Hand-over after the visit to the pharmacy chain

They want a weekly pill organizer under their own label: a box with seven compartments in one row, Sunday to Saturday, each with its own lid. Their customers are mostly older people who fill it once a week and empty one day at a time into the palm. They expect to sell 500,000 a year.

What they need:
- Each compartment holds at least 18 mL and takes a size 000 capsule (26 mm long, 10 mm across) lying flat.
- Shut, the box fits a handbag: at most 250 x 45 x 30 mm over everything, and 45 g empty.
- Each lid opens alone with one thumb, at 3 to 10 N, and shuts with 15 N at most. Lids must not come off and get lost.
- When one day is tipped out, the other lids stay shut. Each must hold 30 g of pills upside down with ten times that in hand.
- No gap out of a shut compartment is wider than 0.5 mm.
- For filling, all seven lids open together, clear of the mouths, and the empty box still stands.
- A 50 N thumb press in the middle of a shut lid does no harm.
- Pills can be seen without opening.
- Each lid has a flat area of at least 18 x 18 mm for the day's name.
- It lasts five years of weekly use at 0 to 50 °C, with washing by hand. Whatever touches the pills must be fit for food contact.

It need not be child-resistant or watertight.

The maker is a general housewares firm. It has thermoforming, blow moulding and injection presses, ultrasonic welding, printing and assembly benches, and it buys from toolmakers, wire and spring makers, sheet-metal shops and resin suppliers.

---

**What a week of use asks**

Each lid opens about twice a week, once to fill and once to empty. Over five years that is 2 x 52 x 5 = 520 openings, which is modest. The harder demand is the latch. It must let go at 3 to 10 N under an older person's thumb, yet hold 10 x 0.3 = 3 N of pills when the box is upside down. The other loads are a 50 N thumb on a shut lid and the squeeze of the hand that holds the box.

**Dividing up the length**

The 250 mm limit would allow a pitch of about 35 mm, but the longer floor, walls and lids would bring the box to about 43 g, close to the mass limit. A 24 mm pitch makes a shorter box, but at the same depth it holds only about 16 mL. I choose 31 mm. With 1 mm dividers at the rim and 1.4 mm outer walls, the tray is 218.8 mm long, 34 mm deep and 24 mm high.

Each mouth is 30 x 31.2 mm and each compartment 22.6 mm deep. One degree of draft takes 0.39 mm off each side by the floor, leaving 29.2 x 30.4 mm there, so the capsule lies flat either way round. The volume is about 912 mm² mean area x 22.6 mm = 20.6 mL.

**Keeping seven lids on the box**

Separate lids on pins would mean fitting 3.5 million lids a year. A strip of seven lids that snaps onto the tray cuts that to one joint per box, but it needs a second moulding, and its hooks need a channel along the rear that holds dirt. The third way is to mould tray and lids in one piece, joined by thin webs that fold. It needs no assembly beyond folding, and no lid can be lost. I take it.

This settles the material. Polystyrene is clearer, but a web of it would crack when folded. Unfilled polypropylene draws at the first bend and becomes tough there. A clarified food-contact grade lets the pills show through.

Each web is 0.3 mm thick, 22 mm long and 1.5 mm across the fold. Shut, it forms a half loop of 1.5/π = 0.48 mm radius, so its outer skin stretches 0.15/0.48 = 31%. That is drawing, not elastic bending, so the first flex must be made while the piece is warm. Small blends of 0.25 mm radius lead from the walls into the web.

The webs are moulded flat with the lids lying open at 180 degrees. An unlatched lid therefore springs up and shows that it isn't shut. With all lids open, 7 x 1.5 g hangs about 20 mm behind the foot's rear edge, a moment of 210 g·mm. The remaining 28.5 g sits 15.8 mm in front of that edge and gives 450 g·mm, so the empty box stands.

**A lid that closes the mouth without a seal**

The lid lies on the rim all round, lapping it by 0.6 mm at the front, 1.4 mm at the rear and 0.3 mm at the sides. Neighbouring lids are 0.4 mm apart. Below, a rib 0.9 mm thick and 2 mm deep enters the mouth with 0.1 mm of play each side, so the side lap never falls below 0.2 mm.

The lid rises 1.8 mm and is hollowed by 0.4 mm beneath, which leaves 1.4 mm, the same as the tray's walls. I estimate 20 MPa under the 50 N thumb, against a yield of 27 MPa at room temperature. At 50 °C the yield falls to roughly 17 MPa, so a warm lid may stay dented. Bending stress goes with the inverse square of thickness, so a 1 mm lid would see 39 MPa and fail. Going to 2 mm throughout would add about 14 g and break the mass limit.

The sides slope down to a 0.6 mm edge, and the flat between them is about 22 mm wide, enough for the day's name.

The thumb tab is 1 mm thick, 16 mm wide at its root, and stands 2.5 mm clear of the front wall. With 10 N at its very nose, 3.3 mm from the lid's edge, the bending is 33 N·mm on a 15.5 x 1 mm section, or 13 MPa.

**A latch that a squeeze tightens**

A square hook outside the front wall would hold hardest, but it doesn't let go to a plain upward push. I put the latch inside instead. A bead on the lid's front lip clicks under a catch on the inner face of the front wall, both 10 mm wide and standing out 0.24 mm. A squeeze on that compartment presses the two together.

The lip is moulded 0.25 mm further forward than it sits. With the rear rib bearing on the rear wall, the crests overlap by 0.24 + 0.24 + 0.25 - 0.29 - 0.05 = 0.39 mm, where 0.29 mm is the set-back of the lip and 0.05 mm the play at the rear. Once shut, about 0.17 mm stays as spring in the wall, which takes up moulding scatter, and 0.22 mm is bite.

The holding faces lie 50 degrees from upright and the lead-ins 30 degrees. I estimate the latch's stiffness at 8.4 N/mm, so the sideways force is 0.39 x 8.4 = 3.3 N. With friction of 0.3, the 50 degree face multiplies it by 2.3, to 7.6 N at the bead. The tab's longer lever (36 mm against 33 mm) brings that to 7.0 N, and the web's spring takes off up to 0.4 N, leaving 6.6 N. The 30 degree lead-in gives about 4 N to shut.

**One shot, with the lids lying open**

At 500,000 a year I choose injection moulding in hardened steel. At 25 s a shot, one cavity needs about 3,500 press hours, so one tool is enough. It parts at the rim, and the walls have 1 degree of draft. A hot tip under each floor, toward the front, sends the melt up the rear wall and squarely across the web, with no weld line in the fold. Because the lid fills through the web, I keep its middle no thicker than the tray's outer walls.

The catches are undercuts, but the front wall can bend once the cavity has drawn back, so they strip off the core. The beads can't do that, as the core stands behind each lip and stops it giving. One slide along all seven lids frees them.

There are no bought parts. The order is: mould, draw the slide, eject with the lids open, flex the webs warm, fold the lids shut and check each click. The boxes then rest for a day or two while they finish shrinking, before measuring, printing and bagging.

**Check against the customer's list**

- Seven compartments in a row, lids captive and opening alone: met.
- Volume and capsule: met, 20.6 mL against 18 mL, and a 29.2 x 30.4 mm floor for a capsule of 26 x 10 mm.
- Size: met, 218.8 x 37.4 x 25.9 mm with tabs and folded webs, within 250 x 45 x 30 mm.
- Mass: met, 43 cm³ x 0.90 g/cm³ = 39 g, under 45 g.
- Opening force: 6.6 N at nominal size. **Missed at the extremes**: with lid and mouth both at the limits of their moulding scatter, so that the errors add up, I estimate 2.5 or 10.7 N. Before release the latch must be softer and its crests overlap by more, so that the same scatter changes the force less, and both extremes must be tested. The lip is strained further, so its creep may grow.
- Shutting force: about 4 N against 15 N, to be tested.
- Other lids staying shut while one day is tipped out: **missed under a hard pinch**, as about 27 N high on the open compartment may free its neighbour. Before release the dividers must be stiffer, so that less of the bend passes next door, and the latch matched to them; their thickness has to be worked out and tested, and costs some grams and volume. The model still has the latch, dividers and lids described above, without the changes that this list asks for.
- Pills upside down: an estimated 11 N at the lid's middle, allowing for the lid's bowing, and about 4.5 N at the loosest fit, against 3 N. To be tested.
- Gaps: met as drawn, 0.05 mm under the lid where 0.5 mm is allowed. Warp is to be measured on first mouldings.
- Lids clear of the mouths, box standing: met.
- 50 N thumb: 20 MPa estimated, below the yield at room temperature but **missed at 50 °C**, where it is roughly 17 MPa. Before release the lid's middle must be thicker or ribbed beneath, its filling through the web worked out again, and the press tested warm.
- Flat for the name: met, about 22 x 33 mm for the 18 x 18 mm asked.
- Pills visible, five years' use, 0 to 50 °C and washing: to be tested, above all the latch's creep when warm.
- Food contact: rests on the resin's certificate.
- 500,000 a year: met with one cavity at the assumed 25 s cycle.

Some weak spots stay open. The box isn't drop-proof: a latch absorbs about 3 mJ, while four large capsules (5.6 g) falling 0.75 m bring 41 mJ. A square hook would resist that better, at the price of the easy thumb push. The pharmacy chain must be asked whether a dropped box has to stay shut; if so, the latch must be redesigned. The drafted dividers also thicken to 1.8 mm at the root, so the wall isn't even there and may sink slightly, and more once the dividers are stiffened. Their new thickness must be set with that in view.

design.py (build123d, millimetres) builds the pieces and their assembly, and ends with product, the parts list, where each made piece names the folder of its shop programs. Its other words: bodies: what moves as one, the first standing still; stops: copies that meet at the end of a range; order: each copy with the way it comes from, and how far; show: about six seconds of the product at work; limbs: a latch, tab or flap that bends as part of its piece; yearly: how many are made in a year; spec: the ratings, loads, sizes and flows of such a product.

FILE: design.py
"""Weekly pill organizer: one moulding, a tray with seven lids on living hinges, moulded open and folded shut."""
from math import pi, radians, tan

from build123d import *


DAYS = ["Sunday", "Monday", "Tuesday", "Wednesday", "Thursday", "Friday", "Saturday"]
PITCH = 31
WALL = 1.4
DRAFT = 1

# Tray, measured at the rim
DEPTH = 34
HEIGHT = 24
DIVIDER = 1
CORNER_R = 1.5
FOOT_R = 0.8
MOUTH_R = 1
FLOOR_R = 0.5

# Lid: a low cap that lies on the rim all round, with sloping sides and a thumb tab
LID_LAP = 0.3  # on the dividers and end walls
LID_SETBACK = 0.8  # from the front wall's face
LID_RISE = 1.8
LID_T = WALL  # no thicker than the tray, as it fills through the hinge
LID_EDGE = 0.6
LID_SLOPE_W = 3.5
LID_R = 0.5
LID_DRAFT = 8
SHOULDER_R = 5
GAP = 0.05  # drawn wherever the shut lid bears on the tray
TAB_W = 16
TAB_T = 1
TAB_OUT = 2.5
TAB_ANGLE = 75
TAB_R = 1

# Under the lid: a hollow that evens the wall, and a rib that plugs the mouth and backs the walls
HOLLOW_W = 26
HOLLOW_ANGLE = 20
RIB_T = 0.9
RIB_H = 2
RIB_R = 1.2
RIB_LEAD = 0.3
RIB_PLAY = 0.1

# Latch: a bead on the lid's lip clicks under a catch inside the front wall, so a grip presses them together
LATCH_W = 10
BEAD_OUT = 0.24  # the catch strips from the mould as its wall gives, and a slide frees the bead
BEAD_LAND = 0.3
BEAD_R = 0.1
HOLD_ANGLE = 50  # from upright, as is the lead-in
LEAD_ANGLE = 30
LIP_LEAD = 0.6
LIP_FREE = 0.25  # moulded so much further forward than it sits: the crests overlap 0.4, and the wall stays sprung

# Living hinge: a flat web that folds to a half loop behind the rim
HINGE_W = 22
WEB_T = 0.3
WEB_LAND = 1.5
WEB_BLEND = 0.25
OPEN_ANGLE = 180

# A compartment takes a size 000 capsule (26 x 10) lying flat
LENGTH = len(DAYS) * PITCH - DIVIDER + 2 * WALL
DAY_X = [(i - (len(DAYS) - 1) / 2) * PITCH for i in range(len(DAYS))]
MOUTH_W, MOUTH_D = PITCH - DIVIDER, DEPTH - 2 * WALL
FRONT, REAR = -DEPTH / 2, DEPTH / 2
RIB_FRONT, RIB_REAR = -MOUTH_D / 2 + BEAD_OUT + GAP, MOUTH_D / 2 - GAP
HOLD_H = BEAD_OUT / tan(radians(HOLD_ANGLE))
LEAD_RUN = 1 / tan(radians(LEAD_ANGLE))  # height of a lead-in for each mm of its width
CATCH_H = BEAD_OUT * LEAD_RUN + BEAD_LAND  # from the rim to the holding face
FOLD_R = WEB_LAND / pi
FOLD_Y, FOLD_Z = REAR + WEB_BLEND, HEIGHT + GAP / 2
# Where a lid lies: on the rim, or upside down behind it as it is moulded
SHUT = Location((0, 0, HEIGHT + GAP))
OPEN = Location((0, 2 * FOLD_Y + WEB_LAND, HEIGHT), (OPEN_ANGLE, 0, 0))


def compartment():
    """The room for one day's pills."""
    with BuildPart() as room:
        with BuildSketch(Plane.XY.offset(HEIGHT)):
            RectangleRounded(MOUTH_W, MOUTH_D, MOUTH_R)
        extrude(amount=WALL - HEIGHT, taper=DRAFT)
        fillet(room.edges().group_by(Axis.Z)[0], FLOOR_R)
    return room.part


def catch():
    """The tray's half of a latch, from the rim's inner edge: lead-in, crest and holding face."""
    with BuildPart() as part:
        with BuildSketch(Plane.YZ) as section:
            Polygon((0, 0), (-WALL / 2, 0), (-WALL / 2, -CATCH_H - HOLD_H), (0, -CATCH_H - HOLD_H),
                    (BEAD_OUT, -CATCH_H), (BEAD_OUT, BEAD_LAND - CATCH_H), align=None)
            fillet(section.vertices().group_by(Axis.X)[-1], BEAD_R)
        extrude(amount=LATCH_W / 2, both=True)
    return part.part


def lip(free):
    """The lid's half of a latch, from the lid's seat: holding face, crest and lead-in."""
    crest = -GAP - CATCH_H - HOLD_H
    tip = crest - BEAD_LAND - LIP_LEAD * LEAD_RUN
    back = free + RIB_T
    with BuildPart() as part:
        with BuildSketch(Plane.YZ) as section, Locations((RIB_FRONT - free, 0)):
            Polygon((0, 0), (0, crest + HOLD_H), (-BEAD_OUT, crest), (-BEAD_OUT, crest - BEAD_LAND),
                    (LIP_LEAD - BEAD_OUT, tip), (back + tip * tan(radians(DRAFT)), tip), (back, 0), align=None)
            fillet(section.vertices().group_by(Axis.X)[0], BEAD_R)
        extrude(amount=LATCH_W / 2, both=True)
    return part.part


def web_root():
    """The blends from a wall's face into the web."""
    with BuildPart() as part:
        with BuildSketch(Plane.YZ):
            Rectangle(2 * WEB_BLEND, WEB_T + 2 * WEB_BLEND)
            with Locations((WEB_BLEND, 0)), GridLocations(0, WEB_T + 2 * WEB_BLEND, 1, 2):
                Circle(WEB_BLEND, mode=Mode.SUBTRACT)
        extrude(amount=HINGE_W / 2, both=True)
    return part.part


def base():
    """Floor, walls and dividers, with each day's half of the latch and root of the hinge."""
    with BuildPart() as part:
        with BuildSketch(Plane.XY.offset(HEIGHT)):
            RectangleRounded(LENGTH, DEPTH, CORNER_R)
        extrude(amount=-HEIGHT, taper=DRAFT)
        fillet(part.edges().group_by(Axis.Z)[0], FOOT_R)
        with Locations([(x, 0) for x in DAY_X]):
            add(compartment(), mode=Mode.SUBTRACT)
            with Locations((0, FRONT + WALL, HEIGHT)):
                add(catch())
            with Locations((0, REAR, FOLD_Z - FOLD_R)):
                add(web_root())
    return part.part


def lid_hollow():
    """The shallow room under a lid's top."""
    with BuildPart() as hollow:
        with BuildSketch(Plane.XZ.offset(RIB_T - RIB_REAR)):
            Trapezoid(HOLLOW_W, LID_RISE - LID_T, HOLLOW_ANGLE, align=(Align.CENTER, Align.MIN))
        extrude(amount=RIB_REAR - RIB_FRONT - 2 * RIB_T)
    return hollow.part


def tab():
    """The thumb tab, with a round nose."""
    reach = RIB_FRONT - FRONT + TAB_OUT
    with BuildPart() as part:
        with BuildSketch() as plan:
            with Locations((0, RIB_FRONT)):
                Trapezoid(TAB_W, reach, TAB_ANGLE, rotation=180, align=(Align.CENTER, Align.MIN))
            fillet(plan.vertices().group_by(Axis.Y)[0], TAB_R)
        extrude(amount=TAB_T, taper=DRAFT)
        with BuildSketch(Plane.YZ), Locations((RIB_FRONT, TAB_T / 2)):
            SlotOverall(2 * reach, TAB_T)
        extrude(amount=TAB_W, both=True, mode=Mode.INTERSECT)
    return part.part


def lid(free=0):
    """One lid, with its seat at z = 0 and its lip that much forward of where it sits."""
    side = MOUTH_W / 2 + LID_LAP
    top = side - LID_SLOPE_W
    with BuildPart() as part:
        # Cap
        with BuildSketch(), Locations((0, REAR)):
            RectangleRounded(2 * side, DEPTH - LID_SETBACK, LID_R, align=(Align.CENTER, Align.MAX))
        extrude(amount=LID_RISE, taper=LID_DRAFT)
        with BuildSketch(Plane.XZ) as section:
            Polygon((-side, 0), (side, 0), (side, LID_EDGE), (top, LID_RISE), (-top, LID_RISE), (-side, LID_EDGE), align=None)
            fillet(section.vertices().group_by(Axis.Y)[-1], SHOULDER_R)
        extrude(amount=DEPTH, both=True, mode=Mode.INTERSECT)
        add(lid_hollow(), mode=Mode.SUBTRACT)
        add(tab())
        # Rib and latch lip
        with BuildSketch(), Locations((0, (RIB_FRONT + RIB_REAR) / 2)):
            outline = RectangleRounded(MOUTH_W - 2 * RIB_PLAY, RIB_REAR - RIB_FRONT, RIB_R)
            offset(outline, -RIB_T, mode=Mode.SUBTRACT)
        extrude(amount=-RIB_H, taper=DRAFT)
        chamfer(part.faces().sort_by(Axis.Z)[0].outer_wire().edges(), RIB_LEAD)
        add(lip(free))
        with Locations((0, REAR, FOLD_R - GAP / 2)):
            add(web_root())
    return part.part


def make_tray(shut=True):
    """The whole moulding, with its lids shut or lying open."""
    with BuildPart() as tray:
        add(base())
        with Locations([(x, 0) for x in DAY_X]):
            add(SHUT * lid() if shut else OPEN * lid(LIP_FREE))
        # Hinge webs, folded or flat
        with BuildSketch(*[Plane.YZ.offset(x) for x in DAY_X]), Locations((FOLD_Y, FOLD_Z)):
            if shut:
                Circle(FOLD_R + WEB_T / 2)
                Circle(FOLD_R - WEB_T / 2, mode=Mode.SUBTRACT)
                Rectangle(WEB_LAND, WEB_LAND, align=(Align.MAX, Align.CENTER), mode=Mode.SUBTRACT)
            else:
                with Locations((WEB_LAND / 2, -FOLD_R)):
                    Rectangle(WEB_LAND, WEB_T)
        extrude(amount=HINGE_W / 2, both=True)
    return tray.part


if __name__ == "__main__":
    assembly = Compound(children=[
        Location() * make_tray(),  # Tray-1
    ])

product = {
    "name": "weekly pill organizer",
    "yearly": 500000,
    # The grade is a clarified, unfilled PP for food contact
    "pieces": {"Tray": {"folder": "tray", "material": "PP", "finish": "translucent white plastic"}},
    "bodies": {"box": ["Tray-1"]},
    # A web rolls rather than turning on a fixed axis; it is at rest open, and the latch holds its lid shut
    "limbs": [{"name": day, "of": "Tray-1", "at": [x, FOLD_Y + FOLD_R, FOLD_Z], "axis": [-1, 0, 0], "range": [0, OPEN_ANGLE],
               "box": [[x - PITCH / 2, -DEPTH, FOLD_Z], [x + PITCH / 2, DEPTH, HEIGHT + 2 * LID_RISE]]}
              for day, x in zip(DAYS, DAY_X)],
    "stops": [{"joint": day, "at": 0, "between": [day, "Tray-1"]} for day in DAYS],
    "order": [{"put": ["Tray-1"]}],
    "show": [{"move": {"Sunday": 120}, "seconds": 1},
             {"move": {"Sunday": 0, "Monday": 120}, "seconds": 1.5},
             {"move": {day: OPEN_ANGLE for day in DAYS}, "seconds": 2},
             {"move": {day: 0 for day in DAYS}, "seconds": 1.5}],
    "spec": {"size": [219, 37, 26], "grams": 39,
             # A thumb on the shut Wednesday lid
             "loads": [{"on": "Tray-1", "newtons": 50, "way": [0, 0, -1], "at": [0, 0, HEIGHT + LID_RISE]}]},
}
